We want to offer a ready-built 3-inch freestyle FPV quadcopter for pilots who fly car parks and empty buildings and don't want to solder a craft together. They hit concrete and land in wet grass, so they must be able to replace broken pieces one at a time with hand tools. I expect about 1,500 a year. Parts and assembly should cost us about 220 dollars with the video set in it, and the electronics will eat more than half of that.

It flies on a six-cell pack, 22.2 V nominal, 110 to 150 g, with an XT60 plug. Plan for 888 W of continuous electrical power and 5 N of peak thrust from a rotor. It must weigh under 250 g without the pack and fit a 240 x 210 x 70 mm case compartment with propellers and antennas on. It also has to carry a 50 g action camera on the usual two-finger mount with an M5 bolt.

The electronics are bought to standard sizes. The flight electronics use the 20 x 20 mm M3 hole pattern. The video transmitter is a 30 mm square board with M2 holes at 25.5 x 25.5 mm, and it gives off 5 W. The pilot's camera has a 13.4 x 12.4 mm body with an 8 mm lens, and goes in a 20 mm wide camera seat. It should tilt from level to at least 35 degrees up. There is a 15 mm square satellite receiver and a 915 MHz receiver with a 150 mm wide T antenna. Pilots update the software often, so both USB-C ports must be reachable without taking the craft apart.

# The design

**What the craft has to lift and survive**

At 225 g for the craft, 150 g for the pack and 50 g for the action camera, the flying mass is 425 g, or 4.2 N. Continuous power of 888 W at 22.2 V is 40 A, or 10 A a motor. The bending case for the frame is one rotor pulling 5 N at the end of its arm. Crashes are harder to put a number on, so the exposed pieces are separate and replaceable.

**How close the rotors can stand**

The propellers sweep 76 mm. What sets the width between the rear pair is the covered tail of the body, 33 mm wide at the blades' height. The transmitter's 30 mm board in its metal case is 32 mm wide and lies lower. Stacking it over the flight board would shorten the body, but the board's screws end 21 mm above the ground, and the 9 mm case would then reach 30 mm. That lifts a roof that otherwise sits at 25 mm and puts 5 W over the processor. So the transmitter lies behind the board.

With the motors 160 mm apart on the diagonal, the blade tips pass the side covers by about 2 mm. At 150 mm each motor moves in by 3.5 mm and the blades strike. So 160 mm stays, and the swept square is 189 mm. Diagonal rotors share a direction of rotation, so the craft can yaw without rolling.

**Arms that can be replaced**

A one-piece frame has fewer screws, but one broken arm scraps it and everything must be moved over. I use four separate arms, clamped between a bottom and a middle plate by two M3 screws each. The threads are eight press nuts in the middle plate. The inner four screws run on upward and carry the flight board on its 20 x 20 mm pattern.

Carbon laminate would be the stiff choice. Phenolic laminate is cheaper, does not conduct, and does not screen the antennas. The cost aim decides for phenolic: 2 mm plates and 4 mm arms, all routed from sheet, with no tooling.

Strength allows it. At the outer screw hole the moment is 5 N x 51.7 mm = 259 N mm, on a section of (10 - 3.2) x 4²/6 = 18 mm³. That gives 14 MPa, or about twice that at the hole's edge, against roughly 100 MPa for the laminate.

Stiffness is the price. With a modulus of about 8 GPa and 46 mm of free arm, the tip moves 0.4 mm under 5 N. With about 20 g at the tip the arm rings near 120 Hz. A 3 mm arm would ring near 80 Hz, so 4 mm stays. The board floats on silicone grommets to keep some of the vibration from its gyro.

**Motors for 5 N**

Through a 76 mm disc, 5 N needs at least 5^1.5 / √(2 x 1.2 x 0.00454) = 107 W. If the propeller is half as good as ideal, that is 214 W, or 0.045 N m at 45,000 rpm. A motor wound for 2650 rpm/V gives 3.6 mN m an ampere: 0.036 N m at 10 A and 0.061 N m at 17 A. So 5 N is a peak for seconds. The speed takes 17.0 V, and the 0.08 ohm winding another 1.4 V at 17 A, which the pack covers.

The stator is 20 mm across, with eleven 0.35 mm stamped sheets, twelve slots and fourteen magnets. The aluminium bell carries the steel flux ring and takes the propeller directly, so drive torque never passes through the shaft. The hardened 3 mm shaft runs in two 683 bearings. A screw and washer at its lower end hold the rotor against thrust. Propellers are stock 3 x 2 inch ones, which costs less than tooling our own.

**Camera at the nose**

Two 5 mm milled aluminium cheeks form the cage and tie the bottom plate to the roof. The camera sits in a milled aluminium armour 20 mm wide, between two polyurethane spacers squeezed into the cheeks' windows. On each side one screw is the pivot and another runs in a curved slot, which allows 0 to 40 degrees. Tightening the screws holds the angle by friction.

**Antennas, heat and the case height**

Standing upright, the video antenna would reach 70.6 mm and miss the case. Leaning at 43 degrees above the horizontal, it ends at 61.5 mm and still points clear behind the pack. Its mast is pressed into a slit seat in the tail mount. The T antenna lies low behind the body, in two clips on the frame and in a fork on each rear foot.

The transmitter's aluminium tray and lid are grooved to shed its 5 W. They lie in the rear of the bay, mostly below the covers' edge and so in the open.

**Moulded or printed**

Feet and covers are injection moulded. The feet take the landings, and 6,000 a year in PA6, in three shapes, repay the moulds. The covers are long, thin and faceted; PC-ABS swells less than nylon in damp air, so their tail ends keep fitting. The action camera mount, tail mount and antenna holder have hooks, pockets and slits facing several ways. At 1,500 a year each, they are printed in PA12 powder without tooling.

**Current, wires and ports**

The XT60 feeds the board through two 14 AWG leads, with a 470 µF capacitor across the supply. Three 24 AWG wires run along each arm and enter under notches in the covers. Four motors at 17 A would draw 68 A through a 60 A plug, so the board takes the throttle back above 60 A. The transmitter's USB-C port faces left below the cover's edge. The board's port lies 5.5 mm behind the face of the left cover. An opening for the plug's metal shell alone would let it enter by only about 1 mm, so the opening passes the whole grip, up to 12.35 x 6.5 mm, with at least 0.5 mm to spare all round. A moulded rubber bung buttons into it and keeps out grit and splashes.

**Order of assembly and service**

Motors, camera cage, transmitter case and roof are built up separately. The arms go between the plates, then come the standoffs, transmitter, antenna holder, motors and feet. Board, cage and tail follow, then the roof, with the board's leads fed through it, the plug, covers, bung and propellers. The receivers plug in from the right side.

To change an arm, the pilot unscrews the motor and foot and takes out two M3 screws from below. One of these also ends in a lock nut on the board, which must be held with a thin spanner from the side, with the cover off.

**Check against the brief**

- Mass under 250 g: met as drawn, 225 g without the pack; to be weighed again with the connectors asked for below, which must add less than 25 g.
- Case 240 x 210 x 70 mm: met, 209 x 189 x 61.5 mm over propellers and antennas.
- 5 N from a rotor: to be tested on a thrust stand. The estimate above puts it at about 13 A; if it takes the full 17 A, the 60 A limit keeps all four from reaching it together.
- 888 W continuous: missed by the plug. Its 60 A is a short-time rating; it is good for about 30 A continuous, against 40 A. The buyer must still choose a larger plug or less continuous power. Each winding loses 10² x 0.08 = 8 W, which is to be tested.
- Camera tilt of 35 degrees: met, 0 to 40.
- Action camera, pack plug and board patterns: met, with 3.3 mm gaps for the 3 mm fingers, a 5.5 mm bolt hole, an XT60, and holes at 20 x 20 and 25.5 x 25.5 mm. The pilot's camera and the satellite receiver fit pockets of 13.6 x 12.6 and 15.6 x 15.6 mm.
- USB-C ports: met for the board's, which is reached through the left cover once the bung is pulled out. The transmitter's is in the open, but the rear left motor stands 29 mm out from it, which bars straight plugs with a grip over about 22 mm; a short or angled lead must come with the craft. Whether the cover itself comes off past the fitted propellers is to be tested.
- Replacing single pieces with hand tools: missed for a motor's winding, the flight board, the capacitor, the battery plug and the roof plate, for which wires have to be unsoldered; to be tested for the arms, because of that lock nut. Capacitor and battery leads need screw terminals on the board, for 60 A. The motor wires need plugs for 17 A out on the arms, since at the board's edge they would bar the spanner from the lock nuts. The room and mass of all these are to be worked out.
- Transmitter heat: to be tested, above all on the ground without airflow. At 10 W/m²K the 0.0032 m² case would there warm by 5 / (10 x 0.0032) = 156 K and burn fingers, so the board must set the transmitter to low power whenever the motors are disarmed, after a landing too, a setting the design still lacks. To stay below 60 °C in air of 25 °C, the case can shed 10 x 0.0032 x 35 = 1.1 W; whether the transmitter idles that low is to be measured.
- Crash strength: to be tested.
- Wet grass: not shown. The bay is open round the transmitter, so the boards need a waterproof coating, which isn't drawn or specified, and then a wetting test.
- Cost: not costed. Phenolic sheet, stock propellers and printed mounts serve it, but parts and assembly must be added up against the 220 dollars before release.

The weak spots are known. The arms' 120 Hz may need filtering in the flight software. With the camera level, the top of its guard stands about 3 mm out from the cheeks' sloping front edges and can take a knock before they do, so those edges must come forward by more than that. The motors are open to grit, with an air gap of only 0.2 mm; a trial must settle whether the bells need a mesh. There is no fuse, as is usual on such craft, because one that blew in the air would drop it; the plug is the only isolator. A crash can short the leads and start a fire, so the manual tells the pilot to unplug the pack after every crash, to keep clear if it smokes, and to plug in again only with whole leads. Each rotor must be balanced to G2.5, and the machine for that still has to be found.

Besides the tests and changes above, two things still hold up the release, and the connectors are not in the model below yet:

1. Choose the connectors, find room for them and weigh the craft again.
2. Measure the case at idle power.

design.py (build123d, millimetres) builds the pieces and their assembly, and ends with product, the parts list, where each made piece names the folder of its shop programs. Its other words: bodies: what moves as one, the first standing still; joins: how the copies of a body hold; joints: a tree, each at 0 in the pose drawn; holds_by: the pair that keeps a setting, or hand, or load; stops: copies that meet at the end of a range; cables: drawn only; order: each copy with the way it comes from, and how far; show: about six seconds of the product at work; in_place: wound, tied or threaded where it sits; carries: the load of its use; yearly: how many are made in a year; spec: the ratings, loads, sizes and flows of such a product; drives: what moves each axis; tools: tool points with their payload; balances: it walks, flies, swims or balances. Part 1 of 2:

FILE: design.py
"""A 3-inch freestyle quadcopter. x points to its left, y aft, z up; the feet stand on z = 0."""
import math
from functools import cache

from build123d import *


# Levels of the frame. Outlines are lists of corners (x, y) or (x, y, radius); a symmetric one is given by its half.
PLATE_T, ARM_T, BAY = 2, 4, 16
ARM_Z = 3
BOTTOM_Z, MIDDLE_Z = ARM_Z - PLATE_T, ARM_Z + ARM_T
DECK_Z = MIDDLE_Z + PLATE_T
ROOF_Z = DECK_Z + BAY
TOP_Z = ROOF_Z + PLATE_T

# Screw holes
M16_CLEAR, M2_CLEAR, M25_CLEAR, M3_CLEAR, M5_CLEAR = 1.8, 2.2, 2.7, 3.2, 5.5
M3_SINK, CLINCH_HOLE = 6.72, 4.2  # ISO 10642 head; shank of an M3 press nut
TAP_DRILL = {1.6: 1.25, 2: 1.6, 2.5: 2.05, 3: 2.5}
PITCH = {1.6: 0.35, 2: 0.4, 2.5: 0.45, 3: 0.5, 5: 0.8}
STACK_PITCH, ROOT_PITCH = 20, 40  # 20 x 20 M3 board pattern; outer arm screws
CAGE_X, CAGE_Y, MOUNT_Y = 13.9, -47.8, -19.3
POST_X, POST_Y, POST_D, POST_EDGE = 11.5, 62, 5, 0.1  # wide, with little chamfer, to back the plates' countersinks

# Plates
WAIST = [(25.6, -21.6, 4.5), (24.6, -16.3, 4.5), (15.2, -6.7, 8), (13, -1.5, 4), (13.9, 5.5, 6), (25.2, 17.1, 6), (25.6, 22.4, 4.5)]
FORK_X, FORK_END = 10.1, -33.3
BOTTOM_PLATE = [(FORK_X, FORK_END, 10), (FORK_X, -50, 1.5), (CAGE_X, -52.4, 1.5), (17.7, -50, 1.5), (17.9, -36, 30), (21.6, -26.2, 10), *WAIST, (20.6, 26.6, 4.5), (10, 17, 20)]
MIDDLE_PLATE = [(9.5, -31, 2), (13, -25.4, 3), (22.4, -25.4, 4), *WAIST, (22, 25.4, 3), (15.9, 26.5, 4), (14.6, 47, 30), (16.2, 57, 8), (15.6, 65.8, 3.5), (8.6, 65.8, 2), (6.6, 63, 1.5)]
NOSE_Y, NOTCH_X, NOTCH_Y = -35.8, 8.9, -16
TOP_PLATE = [(NOTCH_X, NOTCH_Y, 1.2), (NOTCH_X, NOSE_Y, 0.5), (16.4, NOSE_Y, 0.5), (17.4, -12, 20), (13.9, 0, 20), (13.8, 11, 20), (16.9, 27, 20), (13.8, 44, 20), (15.8, 55, 10), (15.8, 66, 3), (8, 66, 2), (5.6, 64.3, 1.5)]
LEAD_OPENING = [(5.2, -12, 3.4), (6.6, -2.5, 6), (9.3, 8.6, 1.1), (1.5, 0.4, 1.5)]
FRONT_OPENING = [(0.8, 6.6, 1.1), (6.6, 14, 1.1)]
REAR_OPENING = [(6.6, 19.6, 1.1), (0.8, 28, 1.1)]
SIDE_OPENING = [(6.6, 27.7, 1.1), (10, 31.2, 1.5), (6.6, 40.5, 9), (9.2, 48.4, 3), (7.6, 55.4, 1.1), (2.5, 49.2, 2), (2.5, 33.3, 2)]
VENT_AF, VENT_R, VENT_X, VENT_Y = 7.2, 1.2, 4.5, 7.7
PAD_T = 1
PAD = [(1.2, 1.6, 1), (6.6, 7, 3), (10.2, 11.9, 3), (9.2, 20.5, 6), (13.6, 31.2, 2), (10.8, 38, 8), (12.1, 47.6, 1.5), (9.1, 47.6, 0.6), (6.8, 40.5, 9), (10.2, 31.2, 1.5), (6.6, 27.4, 1.1), (2.3, 33.2, 2), (2.3, 55.8, 2)]
PAD_OPENING = [(0.8, 6.2, 0.8), (5.8, 12.6, 1.5), (4.2, 16.8, 4), (5.8, 21.4, 1.5), (0.8, 28.4, 0.8)]

# Arm, along x from the middle of the craft; its tip and the foot are measured from the motor's axis
REACH = 80
MOTOR_PCD = 12  # four M2 on a 12 mm circle
ARM_BORE = 5
ARM_SHANK = [(2.2, 2, 0.5), (5.2, 5, 1), (31, 5, 20), (40, 4.5, 20), (69.5, 4.3, 14)]  # mitred root
ARM_NECK = [(-5.2, 7.1, 2.3), (-2.3, 6.3, 2), (0, 4.5, 1.1)]
ARM_TIP = [(2.4, 6.6, 2), (5.6, 6.6, 2.3), (14.2, 0, 2.8)]
ARM_EYE = [(7.2, 2.5, 1.1), (11.2, 0, 1.1)]
FOOT_PLAY, FOOT_WALL, FOOT_FLOOR, FOOT_SEAT_D, FOOT_MOUTH, DRAFT = 0.15, 1.35, 1.4, 4.4, 0.8, 1
FOOT_TONGUE = [(-4.8, 2, 1.6), (-1.2, 3, 1), (FOOT_MOUTH, 6, 0.5), (FOOT_MOUTH, 10), (18, 10)]
SOLE, SOLE_SPREAD = [(-4.3, 2), (1, 3.4), (6.5, 0.8)], 3  # about a point SOLE_X outside the axis
SOLE_X, SOLE_RAMP = 2, (-0.8, 3.9)  # the sole rises inward to the floor of the screws' recesses
FORK_W, FORK_OUT, FORK_REACH, FORK_Z = 4.6, 1.7, 15, 2.4
FORK_SEAT, FORK_THROAT, FORK_MOUTH = 1.8, 1.4, 2  # the antenna's soft jacket squeezes through the throat

# Motor 2004, 12 slots and 14 poles
BEARING_BORE, BEARING_D, BEARING_W, INNER_RING_D, BEARING_SEAT, BALL_PCD, BALL_D = 3, 7, 3, 4.3, 6.99, 4.9, 1  # 683, in an N7 seat
BASE_T, BASE_D, BASE_LUG_W, BASE_HUB_D, SEAT_D, TUBE_D, TUBE_BORE = 3, 16.4, 4.4, 10, 9.4, 8.46, 6
LOW_BEARING_Z, STATOR_Z, TUBE_TOP = 1.5, 6.2, 10.1
SLOTS, SHEETS, SHEET_T = 12, 11, 0.35  # 0
STATOR_D, STATOR_BORE, YOKE_R, SHOE_R, TOOTH_W, SLOT_MOUTH = 20, 8.5, 5.4, 9.2, 1.3, 1.2
STATOR_FLAT, EPOXY_T, EPOXY_R = 4, 0.15, 4.9  # a flat in the bore lines the sheets up on the tube
TURNS, TURN_PITCH, COIL_R, COIL_T = 5, 0.64, 5.8, 0.7
POLES, MAGNET_W, MAGNET_H, AIR_GAP, GLUE = 14, 4, 4.7, 0.2, 0.02
BELL_D, RING_BORE, RING_Z, RING_TOP = 24.5, 22.6, 5.2, 12
SPIGOT_D, COMB_H, NOTCH_W = RING_BORE + 0.04, 0.8, MAGNET_W + 2 * GLUE  # the spigot ends in a comb, whose teeth space the magnets
BELL_TOP, BELL_UNDER, SPIGOT_BORE, BELL_HUB_D, BELL_EDGE = 13.5, 12.1, 21.4, 9, 0.6
WIDE_WINDOW = [(4.7, 1.7, 0.8), (10.2, 4.9, 0.8), (11, 0, 9)]
NARROW_WINDOW = [(5.2, 0, 0.8), (10.3, 2.5, 0.8), (10.7, 0, 6)]
Y_SIDE, Y_END, Y_SINK = [(4.7, 0.4, 0.55), (7.7, 0.4, 0.55), (9.6, 4.5, 0.55), (4.7, 1.7, 0.55)], [(8.3, 0, 0.55), (10.2, 3.7, 0.55), (10.9, 0, 9)], 0.5
SHAFT_COLLAR_D, COLLAR_T, NECK_D, PIN_D, PIN_TOP, PRESS = 4, 0.4, 2, 1.5, 17, 0.02
SHAFT_THREAD, SHIM_T, LEAD_IN, NECK_R = 4.2, 0.3, 0.2, 0.3
JOURNAL_D, END_PLAY = BEARING_BORE - 0.008, 0.1  # ground to slide into the bearings by hand; the washer seats on the shaft, so its screw doesn't load the balls
SHAFT_FOOT = LOW_BEARING_Z - END_PLAY

# Stock propeller, T mount: 1.5 pin and two M2, 5 apart. Blade rows: radius, leading and trailing y, their heights, thickness
HUB_D, HUB_H, HUB_BORE, PROP_PITCH, HUB_POCKET_D, HUB_POCKET_X, HUB_ROOF, HUB_R = 10.4, 5.5, 1.55, 5, 2.2, 2.9, 1.6, 0.7
BLADE = [(3.8, 2.7, -2.8, 4.3, 1.3, 1.9), (7, 4.5, -4.4, 4.7, 0.8, 1.6), (12, 6, -5.4, 4.7, 0.5, 1.3), (18, 6.4, -5.3, 4.5, 0.5, 1.1),
         (25, 5.7, -4.7, 4.1, 0.9, 0.9), (31, 4.4, -4, 3.7, 1.3, 0.7), (35.5, 2.9, -3.4, 3.3, 1.7, 0.6), (37.9, 1.2, -3, 2.9, 2, 0.5)]
NOSE_T, TAIL_T, CROWN, CAMBER = 0.4, 0.2, 0.4, 0.03  # thickness of the leading and trailing edge; place of the crown and camber, as shares of the chord

# Camera cage, as (y, z)
CHEEK_T, CHEEK_BEVEL, NOSE_BEVEL, RIM_BEVEL, RECESS = 5, 0.6, 1.4, 0.5, 0.6
CHEEK_IN, CHEEK_OUT = CAGE_X - CHEEK_T / 2, CAGE_X + CHEEK_T / 2
CHEEK_NOSE = [(-47.5, TOP_Z, 2), (-54.2, 22.3, 3), (-61.3, 10.3, 3), (-55.6, 2, 2)]
CHEEK = [(NOSE_Y - 0.1, TOP_Z, 0.7), *CHEEK_NOSE, (-54, 2, 0.8), (-52.6, ARM_Z, 1.2), (-41, ARM_Z, 2), (-29, 16.5, 4), (-16.3, 18.5, 1), (-16.3, ROOF_Z, 0.8), (-32, ROOF_Z, 1), (-33.6, ROOF_Z - 1.1, 1.1), (NOSE_Y - 0.1, ROOF_Z - 1.1, 1.1)]
CHEEK_RECESS = [(-57.6, 10, 1.1), (-51.4, 21.4, 2), (-47.2, 24.5, 2), (-37.4, 24.5, 1.1), (-37.4, 22.2, 1.1), (-49.6, 22.2, 4.2), (-49.6, 6.8, 1.1), (-54.8, 6.8, 1.1)]  # leaves a rim round the camera's window
CHEEK_WINDOW = [(-56.9, 10, 1.1), (-50, 22.5, 1.1), (-50, 7.3, 1.1), (-54.5, 7.3, 1.1)]
CAMERA_WINDOW = [(-47.7, 20.6, 2.5), (-47.7, 8.8, 2.4), (-43.4, 8.8, 2.4), (-38.2, 15, 3), (-38.2, 20.6, 3)]
SPACER_T, SPACER_LIP, SPACER_GRIP, SPACER_SQUEEZE = 2.6, 0.7, 0.15, 0.2  # soft, and larger than its seat all round and in depth
CAGE_THREAD, COVER_SCREW = 4.8, (-29.7, 21.1)
PIVOT, TILT, TILT_MAX = (-45, 11.2), 30, 40

# Camera armour, along its own z from the pivot toward the lens; y is up
CAMERA_W = 20  # the 19 to 20 mm camera standard
SPACER_OUT = CAMERA_W / 2 + SPACER_T
SPACER_SEAT = SPACER_OUT - SPACER_SQUEEZE - CHEEK_IN
PIVOT_DROP, LOCK = 3, (3, -1)  # pivot below the optical axis; lock screw (y, z)
GUARD_AF, GUARD_Z, LENS_Z, COLLAR_Z, COLLAR_R = 13.4, 10.5, 13, 8.5, 3
ARMOUR_FLARE, ARMOUR_BACK, LUG_H, LUG_Z, CAP_T, CAP_SCREW_X = 2.2, -5, 9.6, 2.2, 2, 8.4
FIN_PITCH, FIN_GAP, FIN_ROOT, FINS, BAND = 2, 1, 7.6, 5, (-3.2, 1.5)  # a plain band crosses the underside
GUARD_RIM, GUARD_NECK, GUARD_EDGE = 1.3, 12.4, 0.4
SENSOR, SENSOR_R, SENSOR_L, LENS_D, LENS_FRONT, FIT = (13.4, 12.4), 1.6, 6.5, 8, 11.3, 0.2
CAP = [(6.2, -7.6, 2), (9.9, -3.6, 2), (9.9, 3.6, 2), (6.2, 7.6, 2)]
CAP_SLOT, CAP_SLOT_Y, CAP_THREAD = (6, 2.5), 4, 3.8

# Side cover: corners of its facets (x, y, z) and the facets between them. Corner b6 is raised to clear the largest USB-C plug
COVER_T, COVER_BOSS_D, COVER_BORE, COVER_SEAT = 1.6, 5.4, 3.4, 1.4
COVER_TOP, TAIL_SIDE = ROOF_Z - 0.1, 15
USB_GRIP, USB_PLAY, BUNG_RIM, BUNG_BEAD, BUNG_LIP = (12.35, 6.5), 0.5, 1, 0.3, 0.8  # largest USB-C plug; the bung's rim and bead overlap the wall and are BUNG_LIP thick
TONGUE_X, TONGUE_Y, TONGUE_Z, TONGUE = TAIL_SIDE + COVER_T, 64.5, 21.5, 5.5  # the tail turns in at 45 degrees, behind a lip of the tail mount
COVER_POINTS = {
    "a0": (18.1, -35.7, COVER_TOP), "a1": (18.1, -18, COVER_TOP), "a2": (19.2, -6.7, 22.2), "a3": (19.2, 14, 22.4), "a4": (17.6, 24, COVER_TOP),
    "a5": (17, 33, COVER_TOP), "a6": (15.8, 41.2, COVER_TOP), "a7": (TONGUE_X, 54.4, COVER_TOP),
    "a8": (TONGUE_X, TONGUE_Y, COVER_TOP), "a9": (TONGUE_X - TONGUE, TONGUE_Y + TONGUE, COVER_TOP),
    "b0": (20.4, -35.7, 18.6), "b1": (22, -28.5, 20), "b2": (25, -9.4, 16.8), "b3": (25, 6.5, 16.8), "b4": (23.8, 19.8, 16), "b5": (21.5, 28.5, 16.4),
    "b6": (18.5, 40.4, 18.5), "b7": (17.5, 48.4, 19.5), "b8": (TONGUE_X, 56, 21.2), "b9": (TONGUE_X, TONGUE_Y, TONGUE_Z), "b10": (TONGUE_X - TONGUE, TONGUE_Y + TONGUE, TONGUE_Z),
    "c0": (22.5, -43.5, 10.6), "c1": (22.5, -27, 10.2), "c2": (22.5, -23, 12.7), "c3": (22.9, -17.4, 12.9), "c4": (24.2, -13, 10), "c5": (24.2, -8.6, 6),
    "c6": (23.7, 6.2, 8.2), "c7": (23.9, 12.8, 10.4), "c8": (22.6, 17.4, 12.9), "c9": (21.2, 23.4, 12.8), "c10": (19.3, 35, 13.6),
    "d0": (18.6, -49.4, 5.6), "d1": (18.2, -49.4, 3.2), "d2": (18.6, -33, 3.2), "d3": (20, -8.6, 3.2), "d4": (22.4, -1.8, 4.8), "d5": (15.4, -2.2, 1.3),
    "d6": (17.2, 5.8, 1.6), "d7": (22.2, 11.2, 1.6)}
COVER_FACETS = ["a0 a1 b1", "a0 b1 b0", "a1 a2 b1", "a2 b2 b1", "a2 a3 b3", "a2 b3 b2", "a3 b4 b3", "a3 a4 b5", "a3 b5 b4", "a4 a5 b5", "a5 b6 b5", "a5 a6 b6",
                "a6 b7 b6", "a6 a7 b7", "a7 b8 b7", "a7 a8 b9 b8", "a8 a9 b10 b9", "b0 b1 c0", "b1 c1 c0", "b1 c2 c1", "b1 b2 c2", "b2 c3 c2", "b2 c4 c3", "b2 c5 c4", "b2 b3 c6", "b2 c6 c5",
                "b3 c7 c6", "b3 c8 c7", "b3 b4 c8", "b4 c9 c8", "b4 b5 c9", "b5 c10 c9", "b5 b6 c10", "c0 d2 d1", "c0 d1 d0", "c0 c1 d2",
                "c5 d4 d3", "c5 c6 d4", "d3 d4 d5", "d4 d6 d5", "d4 c6 d6", "c6 d7 d6", "c6 c7 d7"]

# Action camera mount: three prongs for the 3 mm fingers and the M5 bolt of the action camera standard
PRONG_X, PRONG_MID, PRONG_GAP, BOLT, FINGER_R = 8.6, 2.8, 3.3, (-23.4, 34), 7.6
PRONG_EDGE, VISOR_RIB = 0.4, [(-39.1, 26.4), (-39.1, 24.6, 0.8), (-36.9, 24.6, 0.8), (-36.9, 26.4)]
PRONG = [(-40.2, 26.2), (-41.2, 27.4), (-41.2, 28.9, 0.5), (-37.3, 30.3, 2), (-24.6, 42.3, 6.6), (-16.3, 37.6, 6.6), (-16.3, TOP_Z), (-20, TOP_Z), (-20, 26.2)]
HORN = [(4.7, -41.2), (10.4, -47), (CHEEK_IN - 0.1, -47), (CHEEK_IN - 0.1, -35.9), (PRONG_X, -30.8), (4.7, -30.8)]
HORN_SIDE = [(-47, 25.2), (-47, 26.4), (-41.2, 28.9), (-39, 29.4), (-30.8, 29.4), (-30.8, TOP_Z), (-35.9, TOP_Z), (-35.9, 25.2)]
TAB, TAB_T = [(PRONG_X, -30), (9.4, -22.6, 4.5), (16.8, -22.6, 0.6), (16.8, -16.3, 0.6), (PRONG_X, -16.3)], 2
LEDGE, LEDGE_T = [(PRONG_X, -32.4), (CHEEK_IN - 0.4, -32.4, 1), (CHEEK_IN - 0.4, -24, 1), (PRONG_X, -24)], 1.8  # under the top plate, against tipping back
NUT_D, NUT_L, NUT_FLANGE, NUT_FLANGE_T, NUT_GRIP = 6.4, 3.6, 7.8, 0.6, 0.1
GPS_W, GPS_T, GPS_Y, GPS_Z = 15, 4.6, -25, 20.8

# Tail
HOLDER_T, SLIDE, SNUG, SLEEVE_Y, BRIDGE_Y, BRIDGE_NOTCH = 2, 0.3, 0.2, 58.6, 72.5, 2.6
TAIL = [(5.4, 64.5), (7.9, 66.2), (TAIL_SIDE, 66.2), (TAIL_SIDE, 68.6), (11.2, 71.6), (9.3, 71.6), (2, 82.6)]
TAIL_ROOM = [(6.2, 60), (6.2, 72.4, 1), (0.9, 81, 1)]
TAIL_BOSS_D, TAIL_BOSS_Y, TAIL_BOSS_H, TAIL_ROOM_Z, TAIL_EDGE, SLIT = 11.2, 78.8, 4.6, 20.5, 0.8, 0.6
KEEL_Y, KEEL_ANGLE = 74, 50  # the underside rises to the boss
TIE_X, TIE_Y, TIE_W, TIE_GROOVE, TIE_DEPTH = 4.7, 70.4, 2.8, 1.4, 0.8
FLANK_NOTCH, FLANK_NOTCH_L = [(-1, 12.5), (0.7, 14.3), (0.7, 20.2), (-1, 22)], 3.6  # depth and height
MAST_AT, MAST_ANGLE, MAST_D, MAST_IN, MAST_OUT, MAST_SEAT = (77, 26), 43, 3.4, 9, 25, 3.35
RADOME = [(0, -3.2), (2.6, -3.2), (2.6, -1.4), (3.3, -1.4), (3.3, 0), (7.3, 0), (8.1, 5.4), (7.9, 5.6), (8.1, 5.8), (8, 11), (7, 19.6), (0, 19.6)]
DIPOLE_AT, DIPOLE_D, DIPOLE_HUB_D, CLIP_X, CLIP_W, CLIP_MOUTH = (69.4, 4.7), 1.7, 4.6, 8.9, 4.6, 3.9
DIPOLE = [(0, DIPOLE_HUB_D / 2), (12, DIPOLE_HUB_D / 2), (19, 1.6), (19, DIPOLE_D / 2), (62, DIPOLE_D / 2), (62, 1.2), (70, 1.3), (75, 0.6), (75, 0)]
CLIP = [(65.95, DECK_Z), (65.95, 1, 2.5), (72, 1, 2), (74.6, 1.6, 0.5), (74.6, 7.8, 0.5), (73.6, DECK_Z + HOLDER_T), (65.95, DECK_Z + HOLDER_T)]

# Video transmitter, 25.5 x 25.5 M2 pattern
VTX_Y, VTX_PITCH, VTX_SPARE, VTX_W, VTX_R, VTX_HALF, VTX_FLOOR = 42.5, 25.5, 20, 32, 3.2, 4.5, 1.4
VTX_BOARD, VTX_BOARD_T, VTX_LEDGE = 30, 1.2, 10.6
VTX_GROOVES, GROOVE_W, GROOVE_PITCH, GROOVE_DEPTH = (10, 16, 22, 28, 22, 16, 10), 2, 3.2, 0.5
USB_Y, VTX_PORT_W, VTX_SOCKET_Y, VTX_SOCKET_H = 4.2, 12, 15.8, 2.8
USB_W, USB_H, USB_L, USB_WALL, USB_DEEP, USB_TONGUE = 8.94, 3.16, 7.35, 0.3, 6.2, (6.69, 0.7)  # USB Type-C receptacle: mouth 8.34 x 2.56
RECEIVER, RECEIVER_Y = (16, 11, 3.4), 33  # taped under the top plate, clear of the transmitter's heat

# Control board and supply but for the plug and its leads
BOARD_W, BOARD_L, BOARD_T, BOARD_R, BOARD_HOLE = 38, 41, 1.6, 3, 4
CLINCH_H, GROMMET_D, GROMMET_LOW, GROMMET_HIGH = 1.5, 6, 2.5, 1.7
BOARD_Z = DECK_Z + CLINCH_H + GROMMET_LOW
CAN_D, CAN_L, CAN_Y, CAN_X = 10, 16, -26, -1.5
CAN_Z, CAN_END = DECK_Z + CAN_D / 2, CAN_X + CAN_L / 2
PLUG_AT, PLUG_ANGLE, PLUG_W, PLUG_T, PLUG_L, PLUG_COVER_L, PLUG_PITCH = (31.6, 54.6), 38, 15.6, 8, 17.2, 7.6, 7.2  # XT60
LEAD_D, LEAD_CORE, LEAD_HOLE, LEAD_Y, LEAD_BEND, PHASE_D = 3.4, 2.2, 2.4, -9, 11, 1.1  # 14 AWG in silicone, 24 AWG in PTFE
PHASE_X, PHASE_Y, PHASE_HOLE, CAN_PADS, CAN_HOLE = 17.8, (8.4, 12.4, 16.4), 0.9, [(10.5, -18.4), (7, -18.4)], 0.9
# JST SH, 1 mm pitch. The transmitter's socket stands upright; the one for both receivers faces right, and USB-C left, each behind a side cover
SH_T, SH_DEEP, SH_IN, SH_OUT, SH_WALL = 2.9, 4.25, 3, 2, 0.5
VIDEO_SOCKET, VIDEO_WAYS, ROOF_SOCKET_X, ROOF_WAYS, USB_SOCKET_X = (0.5, 17.6), 4, -16.5, 8, 19.5
WIRE_D, COAX_D, BUNDLE_D, CAN_WIRE_D, CAN_SLEEVE_D, CAN_PITCH = 0.7, 1.2, 1.3, 0.6, 0.9, 5  # the capacitor's live leg is sleeved


def both_sides(half):
    """A closed outline from its half on +x."""
    return [*half, *((-c[0], *c[1:]) for c in reversed(half) if c[0])]


def both_flanks(half):
    """A closed outline from its half on +y."""
    return [*half, *((c[0], -c[1], *c[2:]) for c in reversed(half) if c[1])]


def outline(corners, grow=0):
    """A face through the corners, each rounded by its radius; grow moves its edges outward."""
    spots = [Vector(c[0], c[1]) for c in corners]
    hand = math.copysign(1, sum(a.cross(b).Z for a, b in zip(spots, spots[1:] + spots[:1])))
    bends = []
    for k, corner in enumerate(corners):
        into, out = (spots[k] - spots[k - 1]).normalized(), (spots[(k + 1) % len(spots)] - spots[k]).normalized()
        turn = math.atan2(into.cross(out).Z, into.dot(out))
        tip = spots[k] + Vector((into + out).Y, -(into + out).X) * (hand * grow / (1 + into.dot(out)))
        radius = max(corner[2] + grow * math.copysign(1, turn * hand), 0) if len(corner) > 2 else 0
        leg = radius * math.tan(abs(turn) / 2)
        crown = tip + (out - into).normalized() * (radius / math.cos(turn / 2) - radius) if leg > 1e-6 else None
        bends.append((tip - into * leg, crown, tip + out * leg, out))
    edges = []
    for (start, crown, end, out), following in zip(bends, bends[1:] + bends[:1]):
        if crown:
            edges.append(Edge.make_three_point_arc(start, crown, end))
        assert (following[0] - end).dot(out) > -1e-6, f"radii overlap at {end}"
        if (following[0] - end).length > 1e-6:
            edges.append(Edge.make_line(end, following[0]))
    face = Face(Wire(edges))
    return face if face.normal_at().Z > 0 else -face


def square(width, height, radius):
    return both_sides([(width / 2, -height / 2, radius), (width / 2, height / 2, radius)])


def pattern(pitch, y=0):
    return [(sx * pitch / 2, y + sy * pitch / 2) for sx, sy in ((1, -1), (-1, -1), (-1, 1), (1, 1))]


def pair(x, *rest):
    return [(x, *rest), (-x, *rest)]


def polar(radius, angle):
    return radius * math.cos(math.radians(angle)), radius * math.sin(math.radians(angle))


def lean(height):
    return height * math.tan(math.radians(DRAFT))


def drill_point(diameter):
    return diameter / 2 / math.tan(math.radians(70))


def mirrored(part, about=Plane.YZ):
    with BuildPart() as other:
        add(part)
        mirror(about=about, mode=Mode.REPLACE)
    return other.part


MOTOR_HOLES = [polar(MOTOR_PCD / 2, angle) for angle in (45, -45, 135, -135)]
ARM_HOLES = [(pitch / math.sqrt(2), 0) for pitch in (STACK_PITCH, ROOT_PITCH)]
ROOT_HOLES = pattern(STACK_PITCH) + pattern(ROOT_PITCH)
ARM_END = [(REACH + c[0], *c[1:]) for c in ARM_NECK + ARM_TIP]
TOP_OPENINGS = [both_sides(LEAD_OPENING), both_sides(FRONT_OPENING), both_sides(REAR_OPENING), SIDE_OPENING, [(-x, y, r) for x, y, r in SIDE_OPENING]]
VENTS = [(0, VTX_Y - VENT_Y), (0, VTX_Y + VENT_Y), *pair(VENT_X, VTX_Y)]


# ---------------------------------------------------------------- Frame
def make_bottom_plate():
    with BuildPart() as plate:
        extrude(outline(both_sides(BOTTOM_PLATE)), PLATE_T)
        with Locations(Plane.XY.rotated((0, 180, 0))), Locations(*ROOT_HOLES, *pair(CAGE_X, CAGE_Y)):
            CounterSinkHole(M3_CLEAR / 2, M3_SINK / 2, counter_sink_angle=90)
    return plate.part


def vent(x, y):
    corners = [polar(VENT_AF / math.sqrt(3), 30 + 60 * k) for k in range(6)]
    return outline([(x + u, y + v, VENT_R) for u, v in corners])


def make_middle_plate():
    with BuildPart() as plate:
        extrude(outline(both_sides(MIDDLE_PLATE)), PLATE_T)
        extrude([vent(*at) for at in VENTS], PLATE_T, mode=Mode.SUBTRACT)
        with Locations(*ROOT_HOLES):
            Hole(CLINCH_HOLE / 2)
        with Locations(*pattern(VTX_PITCH, VTX_Y), *pattern(VTX_SPARE, VTX_Y)):
            Hole(M2_CLEAR / 2)
        with Locations(Plane.XY.rotated((0, 180, 0))), Locations(*pair(POST_X, POST_Y)):
            CounterSinkHole(M3_CLEAR / 2, M3_SINK / 2, counter_sink_angle=90)
    return plate.part


def make_top_plate():
    with BuildPart() as plate:
        extrude(outline(both_sides(TOP_PLATE)), PLATE_T)
        extrude([outline(opening) for opening in TOP_OPENINGS], PLATE_T, mode=Mode.SUBTRACT)
        with Locations(*pair(CAGE_X, MOUNT_Y)):
            Hole(M25_CLEAR / 2)
        with Locations(*pair(POST_X, POST_Y, PLATE_T)):
            CounterSinkHole(M3_CLEAR / 2, M3_SINK / 2, counter_sink_angle=90)
    return plate.part


def make_arm():
    with BuildPart() as arm:
        extrude(outline(both_flanks(ARM_SHANK + ARM_END)), ARM_T)
        extrude(Pos(REACH, 0) * outline(both_flanks(ARM_EYE)), ARM_T, mode=Mode.SUBTRACT)
        with Locations(*ARM_HOLES):
            Hole(M3_CLEAR / 2)
        with Locations((REACH, 0)):
            Hole(ARM_BORE / 2)
            with Locations(*MOTOR_HOLES):
                Hole(M2_CLEAR / 2)
    return arm.part


def make_standoff():
    with BuildPart() as post:
        Cylinder(POST_D / 2, BAY, align=(Align.CENTER, Align.CENTER, Align.MIN))
        chamfer(post.edges().filter_by(GeomType.CIRCLE), POST_EDGE)
        Hole(3 / 2)
    return post.part


def make_battery_pad():
    with BuildPart() as pad:
        extrude(outline(both_sides(PAD)), PAD_T)
        extrude(outline(both_sides(PAD_OPENING)), PAD_T, mode=Mode.SUBTRACT)
    return pad.part


def foot_section(z, grow):
    """The arm's tip, grown, at a height of the foot."""
    return Pos(0, 0, z) * outline(both_flanks([(-8, ARM_TIP[0][1]), *ARM_TIP[1:]]), grow)


@cache
def make_front_foot():
    rim = FOOT_PLAY + FOOT_WALL
    sole = both_flanks(SOLE)
    with BuildPart() as foot:
        loft([foot_section(0, rim - lean(MIDDLE_Z)), foot_section(MIDDLE_Z, rim)], ruled=True)
        spread = 1 + (SOLE_SPREAD - 1) * MIDDLE_Z / ARM_Z
        loft([Pos(SOLE_X, 0, z) * outline([(x * f, y * f) for x, y in sole]) for z, f in ((0, 1), (MIDDLE_Z, spread))], ruled=True, mode=Mode.INTERSECT)
        loft([foot_section(ARM_Z, FOOT_PLAY), foot_section(MIDDLE_Z, FOOT_PLAY + lean(ARM_T))], ruled=True, mode=Mode.SUBTRACT)
        extrude(outline(both_flanks(FOOT_TONGUE)), MIDDLE_Z, mode=Mode.INTERSECT)
        extrude(Plane.XZ * outline([(-8, ARM_Z), (FOOT_MOUTH, ARM_Z), (FOOT_MOUTH + 0.4, MIDDLE_Z), (-8, MIDDLE_Z)]), 10, both=True, mode=Mode.SUBTRACT)
        floor = ARM_Z - FOOT_FLOOR
        extrude(Plane.XZ * outline([(-8, 0), (SOLE_RAMP[1], 0), (SOLE_RAMP[0], floor), (-8, floor)]), 10, both=True, mode=Mode.SUBTRACT)
        with BuildSketch(), Locations(*((0, y) for _, y in MOTOR_HOLES[:2])):
            SlotCenterToCenter(2 * MOTOR_HOLES[0][0], FOOT_SEAT_D)
        extrude(amount=floor, mode=Mode.SUBTRACT)
        with Locations(*MOTOR_HOLES[:2]):
            Hole(M2_CLEAR / 2, ARM_Z)
    return foot.part


FORK_PLANE = Plane.XY.rotated((0, 0, -45))  # the craft's x and y, seen from the rear left foot
FORK_SLOT_Y = DIPOLE_AT[0] - REACH / math.sqrt(2)


@cache
def make_rear_left_foot():
    """A front foot with a fork that carries the end of the receiver's antenna."""
    near = FORK_SLOT_Y - 4.5
    block = [(FORK_OUT - FORK_W / 2, near), (FORK_OUT + FORK_W / 2, near), (FORK_OUT + FORK_W / 2, FORK_REACH, 0.6), (FORK_OUT - FORK_W / 2, FORK_REACH, 0.6)]
    lead_in = both_sides([(FORK_THROAT / 2, 0), (FORK_THROAT / 2, FORK_SEAT / 2), (FORK_MOUTH / 2, MIDDLE_Z - DIPOLE_AT[1])])
    with BuildPart() as fork:
        loft([FORK_PLANE.offset(FORK_Z) * outline(block, -lean(MIDDLE_Z - FORK_Z)), FORK_PLANE.offset(MIDDLE_Z) * outline(block)], ruled=True)
        with BuildSketch(Plane(FORK_PLANE.location * Plane.YZ.location)), Locations((FORK_SLOT_Y, DIPOLE_AT[1])):
            Circle(FORK_SEAT / 2)
            add(outline(lead_in))
        extrude(amount=10, both=True, mode=Mode.SUBTRACT)
        extrude(foot_section(0, FOOT_PLAY + FOOT_WALL / 2), MIDDLE_Z, mode=Mode.SUBTRACT)
    with BuildPart() as foot:
        add(make_front_foot())
        add(fork.part)
    return foot.part


def make_rear_right_foot():
    return mirrored(make_rear_left_foot(), Plane.XZ)


# ---------------------------------------------------------------- Cage and covers
def cheek_face(x, corners, grow=0):
    return Plane.YZ.offset(x) * outline(corners, grow)


def nose_guide():
    """The nose's edges, run on straight past the cheek at both ends."""
    (y0, z0, _), (y1, z1, _), (y2, z2, _), (y3, z3, _) = CHEEK_NOSE
    return [(2 * y0 - y1, 2 * z0 - z1), *CHEEK_NOSE[1:3], (2 * y3 - y2, 2 * z3 - z2), (0, 2 * z3 - z2), (0, 2 * z0 - z1)]


@cache
def make_left_cheek():
    with BuildPart() as cheek:
        extrude(cheek_face(CHEEK_IN, CHEEK), CHEEK_T)
        chamfer(cheek.faces().sort_by(Axis.X)[-1].edges(), CHEEK_BEVEL)
        with BuildPart(mode=Mode.INTERSECT) as bevel:
            extrude(cheek_face(CHEEK_IN, nose_guide(), 0.1), CHEEK_T + 1)
            chamfer(bevel.faces().sort_by(Axis.X)[0].edges(), NOSE_BEVEL)
        extrude(cheek_face(CHEEK_OUT, CHEEK_RECESS), -RECESS, mode=Mode.SUBTRACT)
        extrude([cheek_face(CHEEK_IN, CHEEK_WINDOW), cheek_face(CHEEK_IN, CAMERA_WINDOW)], CHEEK_T, mode=Mode.SUBTRACT)
        chamfer(cheek.faces().sort_by(Axis.X)[-1].inner_wires().sort_by(Axis.Y)[-1].edges(), RIM_BEVEL)
        extrude(cheek_face(CHEEK_IN, CAMERA_WINDOW, SPACER_LIP), SPACER_SEAT, mode=Mode.SUBTRACT)  # the spacer's seat
        with Locations(Plane.YZ.offset(CHEEK_OUT)), Locations(COVER_SCREW):
            Hole(1.6 / 2)
        with Locations((CAGE_X, MOUNT_Y, ROOF_Z)):
            Hole(2.5 / 2, 8)
        with Locations(Location((CAGE_X, CAGE_Y, ARM_Z), (180, 0, 0))):
            Cylinder(3 / 2, CAGE_THREAD, align=(Align.CENTER, Align.CENTER, Align.MAX), mode=Mode.SUBTRACT)
            Cylinder(TAP_DRILL[3] / 2, CAGE_THREAD + 0.8, align=(Align.CENTER, Align.CENTER, Align.MAX), mode=Mode.SUBTRACT)
    return cheek.part


def make_right_cheek():
    return mirrored(make_left_cheek())


LOCK_R = math.hypot(LOCK[0] + PIVOT_DROP, LOCK[1])
LOCK_LEVEL = math.degrees(math.atan2(LOCK[0] + PIVOT_DROP, -LOCK[1]))  # where the lock screw stands when the camera looks level


def make_camera_spacer():
    """A polyurethane damper, squeezed into the cheek's window; the lock screw runs in its slot."""
    with BuildPart() as spacer:
        with BuildSketch():
            add(Pos(-PIVOT[0], -PIVOT[1]) * outline(CAMERA_WINDOW, SPACER_LIP + SPACER_GRIP))
            Circle(M2_CLEAR / 2, mode=Mode.SUBTRACT)
            SlotArc(Edge.make_circle(LOCK_R, start_angle=LOCK_LEVEL - TILT_MAX + 1, end_angle=LOCK_LEVEL - 1), M2_CLEAR, mode=Mode.SUBTRACT)
        extrude(amount=SPACER_T)
    return spacer.part


def cover_facets(depth):
    """The cover's outer facets, each carried inward by depth."""
    with BuildPart() as skin:
        for facet in COVER_FACETS:
            extrude(Face(Wire.make_polygon([COVER_POINTS[name] for name in facet.split()])), depth, dir=(-1, 0, 0))
    return skin.part


def cover_screw_hole():
    with BuildPart() as hole:
        with Locations(Plane.YZ.offset(CHEEK_OUT)), Locations(COVER_SCREW):
            Cylinder(M16_CLEAR / 2, COVER_SEAT, align=(Align.CENTER, Align.CENTER, Align.MIN))
            with Locations((0, 0, COVER_SEAT)):
                Cone(COVER_BORE / 2, COVER_BORE / 2 + lean(6), 6, align=(Align.CENTER, Align.CENTER, Align.MIN))
    return hole.part


@cache
def side_cover():
    """The left cover but for its opening; the right one mirrors it"""
    with BuildPart() as boss:
        with Locations(Plane.YZ.offset(CHEEK_OUT)), Locations(COVER_SCREW):
            Cone(COVER_BOSS_D / 2, COVER_BOSS_D / 2 + lean(6), 6, align=(Align.CENTER, Align.CENTER, Align.MIN))
        add(Pos(-COVER_T / 2, 0, 0) * cover_facets(6), mode=Mode.INTERSECT)
    with BuildPart() as cover:
        add(cover_facets(COVER_T))
        add(boss.part)
        add(cover_screw_hole(), mode=Mode.SUBTRACT)
    return cover.part


def usb_way(grow=0):
    """The way of a USB-C plug through the left cover to the board; it widens outward, for the mould."""
    width, height = (side + 2 * USB_PLAY for side in USB_GRIP)
    with BuildPart() as opening:
        loft([Plane.YZ.offset(USB_SOCKET_X + out) * Pos(0, BOARD_TOP + USB_H / 2) * outline(square(width, height, 1), grow + lean(out + 3)) for out in (-3, 9)], ruled=True)
    return opening.part


def make_left_cover():
    with BuildPart() as cover:
        add(side_cover())
        add(usb_way(), mode=Mode.SUBTRACT)
    return cover.part


def make_right_cover():
    return mirrored(side_cover())


def bung_layer(start, end, grow):
    """The plug's way, grown, between two depths under the cover's outside."""
    with BuildPart() as layer:
        add(Pos(-start, 0, 0) * cover_facets(end - start))
        add(usb_way(grow), mode=Mode.INTERSECT)
    return layer.part


def make_port_bung():
    """A rim outside the cover, a neck through its wall and a bead behind it"""
    with BuildPart() as bung:
        add(bung_layer(-BUNG_LIP, 0, BUNG_RIM))
        add(bung_layer(-BUNG_LIP / 2, COVER_T + BUNG_LIP / 2, 0))
        add(bung_layer(COVER_T, COVER_T + BUNG_LIP, BUNG_BEAD))
    return bung.part


def make_action_mount():
    with BuildPart() as side:
        extrude(Pos(0, 0, GPS_Z) * outline(HORN), BAY)
        extrude(Plane.YZ * outline(HORN_SIDE), CAGE_X, mode=Mode.INTERSECT)
        edge = CHEEK_IN - 0.1
        extrude(Plane.XZ * outline([(PRONG_X, TOP_Z + 2.4), (edge, TOP_Z + 0.8), (edge, TOP_Z + 3), (PRONG_X, TOP_Z + 3)]), 50, mode=Mode.SUBTRACT)
        extrude(Pos(0, 0, TOP_Z) * outline(TAB), TAB_T)
        with Locations((CAGE_X, MOUNT_Y, TOP_Z)):
            Hole((M25_CLEAR + SLIDE) / 2, TAB_T + 1)
        extrude(Pos(0, 0, ROOF_Z - SLIDE) * outline(LEDGE), -LEDGE_T)
    gap = [(-37.4, 30), (BOLT[0] - FINGER_R, 30), (BOLT[0] - 4, BOLT[1] - FINGER_R, 5), (-15, BOLT[1] - FINGER_R), (-15, 45), (-37.4, 45)]
    inner = PRONG_MID / 2 + PRONG_GAP
    with BuildPart() as prongs:
        for start, end in ((-PRONG_X, -inner), (-PRONG_MID / 2, PRONG_MID / 2), (inner, PRONG_X)):
            extrude(Plane.YZ.offset(start) * outline(PRONG), end - start)
        chamfer([edge for face in prongs.faces().filter_by(Axis.X) for edge in face.edges()], PRONG_EDGE)
    with BuildPart() as mount:
        extrude(Plane.YZ * outline(PRONG), PRONG_X, both=True)
        extrude(Plane.YZ * outline(gap), PRONG_X, both=True, mode=Mode.SUBTRACT)
        add(prongs.part)
        extrude(Plane.YZ * outline(VISOR_RIB), CHEEK_IN - SLIDE, both=True)
        extrude(Pos(0, GPS_Y, GPS_Z) * outline(square(2 * PRONG_X, 2 * PRONG_X, 1.2)), TOP_Z - GPS_Z)
        add([side.part, mirrored(side.part)])
        for x in (PRONG_MID / 2, -inner):
            extrude(Plane.YZ.offset(x) * outline(gap), PRONG_GAP, mode=Mode.SUBTRACT)
        with Locations(Plane.YZ.offset(PRONG_X)), Locations(BOLT):
            Hole(M5_CLEAR / 2)
            Hole((NUT_D - NUT_GRIP) / 2, PRONG_X - PRONG_MID / 2 - PRONG_GAP / 2)
        extrude(Plane.YZ.offset(PRONG_X) * Pos(*BOLT) * teardrop(NUT_FLANGE + SLIDE), -NUT_FLANGE_T, mode=Mode.SUBTRACT)
        extrude(Pos(0, GPS_Y, GPS_Z) * outline(square(GPS_W + 2 * SLIDE, GPS_W + 2 * SLIDE, 0.5)), GPS_T, mode=Mode.SUBTRACT)  # the satellite receiver's pocket
    return mount.part


def teardrop(diameter):
    r = diameter / 2
    return outline([(0, 1.25 * r), (-r, r / 2, r), (-r, -r, r), (r, -r, r), (r, r / 2, r)])


MAST_PLANE = Plane((0, *MAST_AT), x_dir=(1, 0, 0), z_dir=(0, *polar(1, MAST_ANGLE)))


def make_tail_mount():
    low, under = DECK_Z + HOLDER_T, TOP_Z - TAIL_BOSS_H
    keel = Plane((0, KEEL_Y, low), z_dir=(0, *polar(1, KEEL_ANGLE + 90)))
    corner, end = Vector(*TAIL[3]), Vector(*TAIL[4])
    flank = Plane(end, x_dir=(end - corner).rotate(Axis.Z, 90), z_dir=end - corner)
    with BuildPart() as boss:
        with Locations((0, TAIL_BOSS_Y, under)):
            Cylinder(TAIL_BOSS_D / 2, TAIL_BOSS_H, align=(Align.CENTER, Align.CENTER, Align.MIN))
        fillet(boss.edges().filter_by(GeomType.CIRCLE), TAIL_EDGE)
    with BuildPart() as mount:
        extrude(Pos(0, 0, low) * outline(both_sides(TAIL)), TOP_Z - low)
        split(bisect_by=keel)
        chamfer(mount.edges().filter_by(lambda edge: edge.center().Y > KEEL_Y + 1 and abs(edge.center().X) > 3 and edge.center().Z < TAIL_ROOM_Z), TAIL_EDGE)
        chamfer(mount.edges().group_by(Axis.Z)[-1].filter_by(lambda edge: abs(edge.center().X) > end.X and edge.center().Y > corner.Y), TAIL_EDGE)
        notch = extrude(flank.offset(1) * outline(FLANK_NOTCH), FLANK_NOTCH_L + 1, dir=corner - end, mode=Mode.PRIVATE)
        add([notch, mirrored(notch)], mode=Mode.SUBTRACT)
        add(boss.part)
        for side in (1, -1):
            sleeve = [(7.9, 66.2), (7.9, SLEEVE_Y, 3), (TAIL_SIDE, SLEEVE_Y, 3), (TAIL_SIDE, 66.2)]
            extrude(Pos(0, 0, low) * outline([(side * c[0], *c[1:]) for c in sleeve]), ROOF_Z - low)
        extrude(Pos(0, 0, low) * outline(both_sides([(7.9, 64.5), (7.9, 66.2)])), ROOF_Z - low)
        extrude(Pos(0, 0, low) * outline(both_sides(TAIL_ROOM)), TAIL_ROOM_Z - low, mode=Mode.SUBTRACT)
        with Locations(*pair(POST_X, POST_Y, low)):
            Hole((POST_D + SNUG) / 2, ROOF_Z - low)
        # The way for a cable tie round the mast
        extrude([Pos(x, y, TAIL_ROOM_Z) * outline(square(TIE_W, TIE_W, 0.7)) for x, y in pair(TIE_X, TIE_Y + TIE_W / 2)], TOP_Z - TAIL_ROOM_Z, mode=Mode.SUBTRACT)
        with Locations((0, TIE_Y, TOP_Z)):
            Box(2 * TIE_X, TIE_GROOVE, TIE_DEPTH, align=(Align.CENTER, Align.MIN, Align.MAX), mode=Mode.SUBTRACT)
        # The mast's seat is slit from end to end, so that it springs open
        with Locations(MAST_PLANE):
            Box(SLIT, BAY, 2 * BAY, align=(Align.CENTER, Align.MAX, Align.CENTER), mode=Mode.SUBTRACT)
            Hole(MAST_SEAT / 2, MAST_IN + 2)
        tongue = [(TONGUE_X - inward - along, TONGUE_Y + along) for inward, along in ((0, -1), (0, TONGUE), (COVER_T, TONGUE), (COVER_T, -1))]
        for side in (1, -1):
            extrude(Pos(0, 0, TONGUE_Z - SNUG) * outline([(side * x, y) for x, y in tongue], SNUG), COVER_TOP - TONGUE_Z + 2 * SNUG, mode=Mode.SUBTRACT)
    return mount.part


def make_antenna_holder():
    y, z = DIPOLE_AT
    mouth = [(y, z - CLIP_MOUTH / 2), (y + 2.5, z - CLIP_MOUTH / 2), (y + 6, z - 2.5), (y + 6, z + 2.5), (y + 2.5, z + CLIP_MOUTH / 2), (y, z + CLIP_MOUTH / 2)]
    yoke = [(7.9, 63.2), (7.9, SLEEVE_Y, 3), (TAIL_SIDE, SLEEVE_Y, 3), (TAIL_SIDE, 67.4), (CLIP_X + CLIP_W / 2, 69.8), (CLIP_X, 69.8), (CLIP_X, BRIDGE_Y)]
    with BuildPart() as holder:
        extrude(Pos(0, 0, DECK_Z) * outline(both_sides(yoke)), HOLDER_T)
        extrude(Pos(0, 0, MIDDLE_Z - 1) * outline(both_sides([(6, 63.2), (7.6, 65.95), (7.6, 66.6), (6.6, 66.6), (6.6, 65.8)])), PLATE_T + 1)
        for x in (CLIP_X, -CLIP_X):
            extrude(Plane.YZ.offset(x) * outline(CLIP), CLIP_W / 2, both=True)
        extrude(Plane.YZ * outline(mouth), TAIL_SIDE, both=True, mode=Mode.SUBTRACT)
        with Locations(Plane.YZ), Locations(DIPOLE_AT):
            Hole(DIPOLE_HUB_D / 2, TAIL_SIDE)
        with Locations(*pair(POST_X, POST_Y, DECK_Z)):
            Hole((POST_D + SNUG) / 2, HOLDER_T + 1)
        with Locations((0, BRIDGE_Y, DECK_Z)):
            Hole(BRIDGE_NOTCH / 2, HOLDER_T)
    return holder.part


# ---------------------------------------------------------------- Armour of camera and transmitter
ARMOUR = square(GUARD_AF, GUARD_AF, COLLAR_R)
FLARE_Z = COLLAR_Z - ARMOUR_FLARE / math.tan(math.radians(30))
LUG = square(CAMERA_W, LUG_H, 0.5)
# Cooling grooves of each side, by its angle: rows of (number, start, end)
ARMOUR_GROOVES = {0: [(FINS, LUG_Z + 0.3, COLLAR_Z)], 180: [(FINS, LUG_Z + 0.3, COLLAR_Z)], 90: [(FINS, ARMOUR_BACK - 1, COLLAR_Z)],
                  270: [(FINS, ARMOUR_BACK - 1, BAND[0]), (FINS - 1, BAND[1], COLLAR_Z)]}


def groove_places(count):
    return [(k - (count - 1) / 2) * FIN_PITCH for k in range(count)]

def octagon(across):
    return outline([polar(across / 2 / math.cos(math.pi / 8), 22.5 + 45 * k) for k in range(8)])


def make_camera_armour():
    with BuildPart() as armour:
        extrude(Pos(0, 0, ARMOUR_BACK) * outline(ARMOUR, ARMOUR_FLARE), FLARE_Z - ARMOUR_BACK)
        loft([Pos(0, 0, FLARE_Z) * outline(ARMOUR, ARMOUR_FLARE), Pos(0, 0, COLLAR_Z) * outline(ARMOUR)], ruled=True)
        extrude(Pos(0, 0, COLLAR_Z) * outline(ARMOUR), GUARD_Z - COLLAR_Z)
        extrude(Pos(0, 0, GUARD_Z) * octagon(GUARD_NECK), LENS_Z - GUARD_Z)
        extrude(Pos(0, 0, LENS_Z) * octagon(GUARD_AF), -GUARD_RIM)
        chamfer(armour.edges().group_by(Axis.Z)[-1], GUARD_EDGE)
        extrude(Pos(0, 0, ARMOUR_BACK) * outline(LUG), LUG_Z - ARMOUR_BACK)
        for angle, rows in ARMOUR_GROOVES.items():
            with BuildSketch(Plane.YZ.rotated((0, 0, angle)).offset(FIN_ROOT)):
                for count, start, end in rows:
                    with Locations(*((at, (start + end) / 2) for at in groove_places(count))):
                        SlotOverall(end - start, FIN_GAP, rotation=90)
            extrude(amount=ARMOUR_FLARE, mode=Mode.SUBTRACT)
        extrude(Pos(0, 0, ARMOUR_BACK) * outline(square(*SENSOR, SENSOR_R), FIT / 2), SENSOR_L, mode=Mode.SUBTRACT)
        with Locations((0, 0, LENS_Z)):
            CounterSinkHole((LENS_D + FIT) / 2, LENS_D / 2 + 0.8, counter_sink_angle=90)
        with Locations(Plane.YZ), Locations((-PIVOT_DROP, 0), LOCK):
            Hole(2 / 2, CAMERA_W)
        with Locations(*pair(CAP_SCREW_X, 0, ARMOUR_BACK)):
            Cylinder(1.6 / 2, CAP_THREAD, align=(Align.CENTER, Align.CENTER, Align.MIN), mode=Mode.SUBTRACT)
            Cylinder(TAP_DRILL[1.6] / 2, CAP_THREAD + 0.6, align=(Align.CENTER, Align.CENTER, Align.MIN), mode=Mode.SUBTRACT)
    return armour.part


def make_camera_cap():
    """Shuts the camera into its armour"""
    with BuildPart() as cap:
        extrude(outline(both_sides(CAP)), CAP_T)
        with BuildSketch(), Locations((0, CAP_SLOT_Y)):
            SlotOverall(*CAP_SLOT)
        extrude(amount=CAP_T, mode=Mode.SUBTRACT)
        with Locations(*pair(CAP_SCREW_X, 0)):
            Hole(M16_CLEAR / 2)
    return cap.part


VTX_RIM = VTX_BOARD / 2 + FIT / 2
VTX_ROOM = both_sides([(VTX_LEDGE, -VTX_RIM, 1.1), (VTX_LEDGE, -VTX_LEDGE, 2), (VTX_RIM, -VTX_LEDGE, 1.1), (VTX_RIM, VTX_LEDGE, 1.1), (VTX_LEDGE, VTX_LEDGE, 2), (VTX_LEDGE, VTX_RIM, 1.1)])
VTX_SEAT = square(VTX_BOARD, VTX_BOARD, VTX_R - 1)
GROOVES = [(length, (k - (len(VTX_GROOVES) - 1) / 2) * GROOVE_PITCH) for k, length in enumerate(VTX_GROOVES)]
VTX_PORTS = [(0, -VTX_W / 2, VTX_PORT_W, 4), (0, VTX_W / 2, 4, 4)]  # x, y and size of the lid's notches: cables, antenna
USB_NOTCH, USB_NOTCH_H = Pos(VTX_W / 2, USB_Y) * outline(square(2 * (USB_L + 1), 10, 1.6)), 3.4


def vtx_shell():
    """A half of the transmitter's armour, with its finned face on z = 0."""
    with BuildPart() as shell:
        extrude(outline(square(VTX_W, VTX_W, VTX_R)), VTX_HALF)
        extrude(Pos(0, 0, VTX_FLOOR) * outline(VTX_ROOM), VTX_HALF, mode=Mode.SUBTRACT)
        with BuildSketch(Plane.XY.rotated((0, 0, -45))):
            for length, across in GROOVES:
                with Locations((0, across)):
                    SlotOverall(length, GROOVE_W)
        extrude(amount=GROOVE_DEPTH, mode=Mode.SUBTRACT)
    return shell.part


def make_transmitter_tray():
    with BuildPart() as tray:
        add(vtx_shell())
        extrude(Pos(0, 0, VTX_HALF) * outline(VTX_SEAT, FIT / 2), -VTX_BOARD_T, mode=Mode.SUBTRACT)
        with Locations(*pattern(VTX_PITCH)):
            Hole(M2_CLEAR / 2)
    return tray.part


def make_transmitter_lid():
    with BuildPart() as lid:
        add(mirrored(vtx_shell(), Plane.XY.offset(VTX_HALF / 2)))
        for x, y, across, along in VTX_PORTS:
            with Locations((x, y)):
                Box(across, along, VTX_HALF - VTX_FLOOR, align=(Align.CENTER, Align.CENTER, Align.MIN), mode=Mode.SUBTRACT)
        extrude(USB_NOTCH, USB_NOTCH_H, mode=Mode.SUBTRACT)
        with Locations(*pattern(VTX_PITCH)):
            Hole(2 / 2)
    return lid.part


# ---------------------------------------------------------------- Motor and control board
def turned(profile):
    """A solid of revolution about z from (radius, z) corners."""
    with BuildPart() as part:
        revolve(Plane.XZ * outline(profile), Axis.Z)
    return part.part


BASE_STAR = [corner for turn in (0, 90, 180, 270) for corner in (
    (*polar(BASE_HUB_D / 2, turn), 1.6),
    *((*(Vector(BASE_D / 2, side * BASE_LUG_W / 2).rotate(Axis.Z, turn + 45)),)[:2] + (BASE_LUG_W / 2 - 0.5,) for side in (-1, 1)))]
HIGH_BEARING_Z = TUBE_TOP - BEARING_W


def make_motor_base():
    seat, bore = BEARING_SEAT / 2, TUBE_BORE / 2
    with BuildPart() as base:
        add(turned([(seat + LEAD_IN, 0), (BASE_D, 0), (BASE_D, BASE_T), (SEAT_D / 2, BASE_T), (SEAT_D / 2, STATOR_Z), (TUBE_D / 2, STATOR_Z), (TUBE_D / 2, TUBE_TOP - LEAD_IN),
                    (TUBE_D / 2 - LEAD_IN, TUBE_TOP), (seat + LEAD_IN, TUBE_TOP), (seat, TUBE_TOP - LEAD_IN), (seat, HIGH_BEARING_Z), (bore, HIGH_BEARING_Z),
                    (bore, LOW_BEARING_Z + BEARING_W), (seat, LOW_BEARING_Z + BEARING_W), (seat, LEAD_IN)]))
        extrude(outline(BASE_STAR), TUBE_TOP, mode=Mode.INTERSECT)
        with Locations((STATOR_FLAT - GLUE, 0, STATOR_Z)):
            Box(TUBE_D, TUBE_D, TUBE_TOP, align=(Align.MIN, Align.CENTER, Align.MIN), mode=Mode.SUBTRACT)
        with Locations(*MOTOR_HOLES):
            Hole(2 / 2)
    return base.part


def stator_slot(beyond=STATOR_D / 2 + 0.5):
    """The slot on +x, between two teeth, and its mouth."""
    half = math.radians(180 / SLOTS)
    flank = lambda x: x * math.tan(half) - TOOTH_W / 2 / math.cos(half)
    return both_flanks([(YOKE_R, flank(YOKE_R), 0.3), (SHOE_R - 0.2, flank(SHOE_R - 0.2), 0.3), (SHOE_R + 0.1, SLOT_MOUTH / 2, 0.2), (beyond, SLOT_MOUTH / 2)])


def stator_face(bore, coat=0):
    """The stack's section round a bore; a coat narrows its slots."""
    with BuildSketch() as face:
        Circle(STATOR_D / 2)
        add(bore, mode=Mode.SUBTRACT)
        with PolarLocations(0, SLOTS):
            add(outline(stator_slot(), -coat), mode=Mode.SUBTRACT)
    return face.sketch


def make_lamination():
    with BuildSketch() as bore:
        Circle(STATOR_BORE / 2)
        split(bisect_by=Plane.YZ.offset(STATOR_FLAT), keep=Keep.BOTTOM)
    face = stator_face(bore.sketch)
    with BuildPart() as sheet:
        extrude(face, SHEET_T)
    return sheet.part


def make_insulation():
    """Epoxy powder, fused on to the hot stack: it lines the slots and covers both ends; z = 0 is the stack's underside."""
    coated, stack = (stator_face(Circle(EPOXY_R), coat) for coat in (EPOXY_T, 0))
    with BuildPart() as epoxy:
        extrude(Pos(0, 0, -EPOXY_T) * coated, SHEETS * SHEET_T + 2 * EPOXY_T)
        extrude(stack, SHEETS * SHEET_T, mode=Mode.SUBTRACT)
    return epoxy.part


def make_winding():
    """Twelve coils of enamelled wire and the ring of their cross connections; z = 0 is the stack's underside."""
    stack = SHEETS * SHEET_T
    with BuildPart() as coil:
        eye = square(TOOTH_W + 2 * EPOXY_T + 0.02, stack + 2 * EPOXY_T + 0.02, 0.02)
        extrude(Plane.YZ.offset(COIL_R) * outline(eye, COIL_T - 0.25), TURNS * TURN_PITCH - 0.15)
        for k in range(TURNS):
            extrude(Plane.YZ.offset(COIL_R + k * TURN_PITCH) * outline(eye, COIL_T + 0.05 * k), TURN_PITCH - 0.15)
        extrude(Plane.YZ * outline(eye), STATOR_D, mode=Mode.SUBTRACT)
    with BuildPart() as winding:
        add(turned([(COIL_R - 0.4, -1.1), (COIL_R + 0.3, -1.1), (COIL_R + 0.3, -0.4), (COIL_R - 0.4, -0.4)]))
        with Locations((0, 0, stack / 2)), PolarLocations(0, SLOTS, 180 / SLOTS):
            add(coil.part)
    return winding.part


def make_magnet():
    inner, outer = STATOR_D / 2 + AIR_GAP, RING_BORE / 2 - GLUE
    with BuildPart() as magnet:
        add(ring(2 * inner, 2 * outer, MAGNET_H))
        Box(BELL_D, MAGNET_W, MAGNET_H, align=(Align.MIN, Align.CENTER, Align.MIN), mode=Mode.INTERSECT)
    return magnet.part


def make_flux_ring():
    with BuildPart() as ring:
        with BuildSketch():
            Circle(BELL_D / 2)
            Circle(RING_BORE / 2, mode=Mode.SUBTRACT)
        extrude(amount=RING_TOP - RING_Z)
        chamfer(ring.faces().sort_by(Axis.Z)[-1].edges(), LEAD_IN)
    return ring.part


BELL_Z = TUBE_TOP + COLLAR_T
COMB_Z = BELL_Z - COMB_H
Y_OPENINGS = [Y_SIDE, [(x, -y, r) for x, y, r in Y_SIDE], both_flanks(Y_END)]


def make_bell():
    spigot, bore = SPIGOT_D / 2, NECK_D / 2
    with BuildPart() as bell:
        add(turned([(bore, BELL_Z + NECK_R), (bore + NECK_R, BELL_Z), (BELL_HUB_D / 2, BELL_Z), (BELL_HUB_D / 2, BELL_UNDER), (SPIGOT_BORE / 2, BELL_UNDER), (SPIGOT_BORE / 2, COMB_Z),
                    (spigot - 0.1, COMB_Z), (spigot, COMB_Z + 0.1), (spigot, RING_TOP), (BELL_D / 2, RING_TOP), (BELL_D / 2, BELL_TOP - BELL_EDGE), (BELL_D / 2 - BELL_EDGE, BELL_TOP), (bore, BELL_TOP)]))
        with BuildSketch(Plane.XY.offset(COMB_Z)), PolarLocations(spigot, POLES):
            Rectangle(NOTCH_W, NOTCH_W)
        extrude(amount=COMB_H, mode=Mode.SUBTRACT)
        with BuildSketch(Plane.XY.offset(BELL_TOP)), PolarLocations(0, 4, 45):
            add(outline(both_flanks(WIDE_WINDOW)))
        extrude(amount=-Y_SINK, mode=Mode.SUBTRACT)
        with BuildSketch(Plane.XY.offset(BELL_TOP)):
            with PolarLocations(0, 4):
                add(outline(both_flanks(NARROW_WINDOW)))
            with PolarLocations(0, 4, 45):
                add([outline(opening) for opening in Y_OPENINGS])
        extrude(amount=BELL_UNDER - BELL_TOP, mode=Mode.SUBTRACT)
        with Locations((0, PROP_PITCH / 2, BELL_TOP), (0, -PROP_PITCH / 2, BELL_TOP)):
            Hole(2 / 2)
    return bell.part
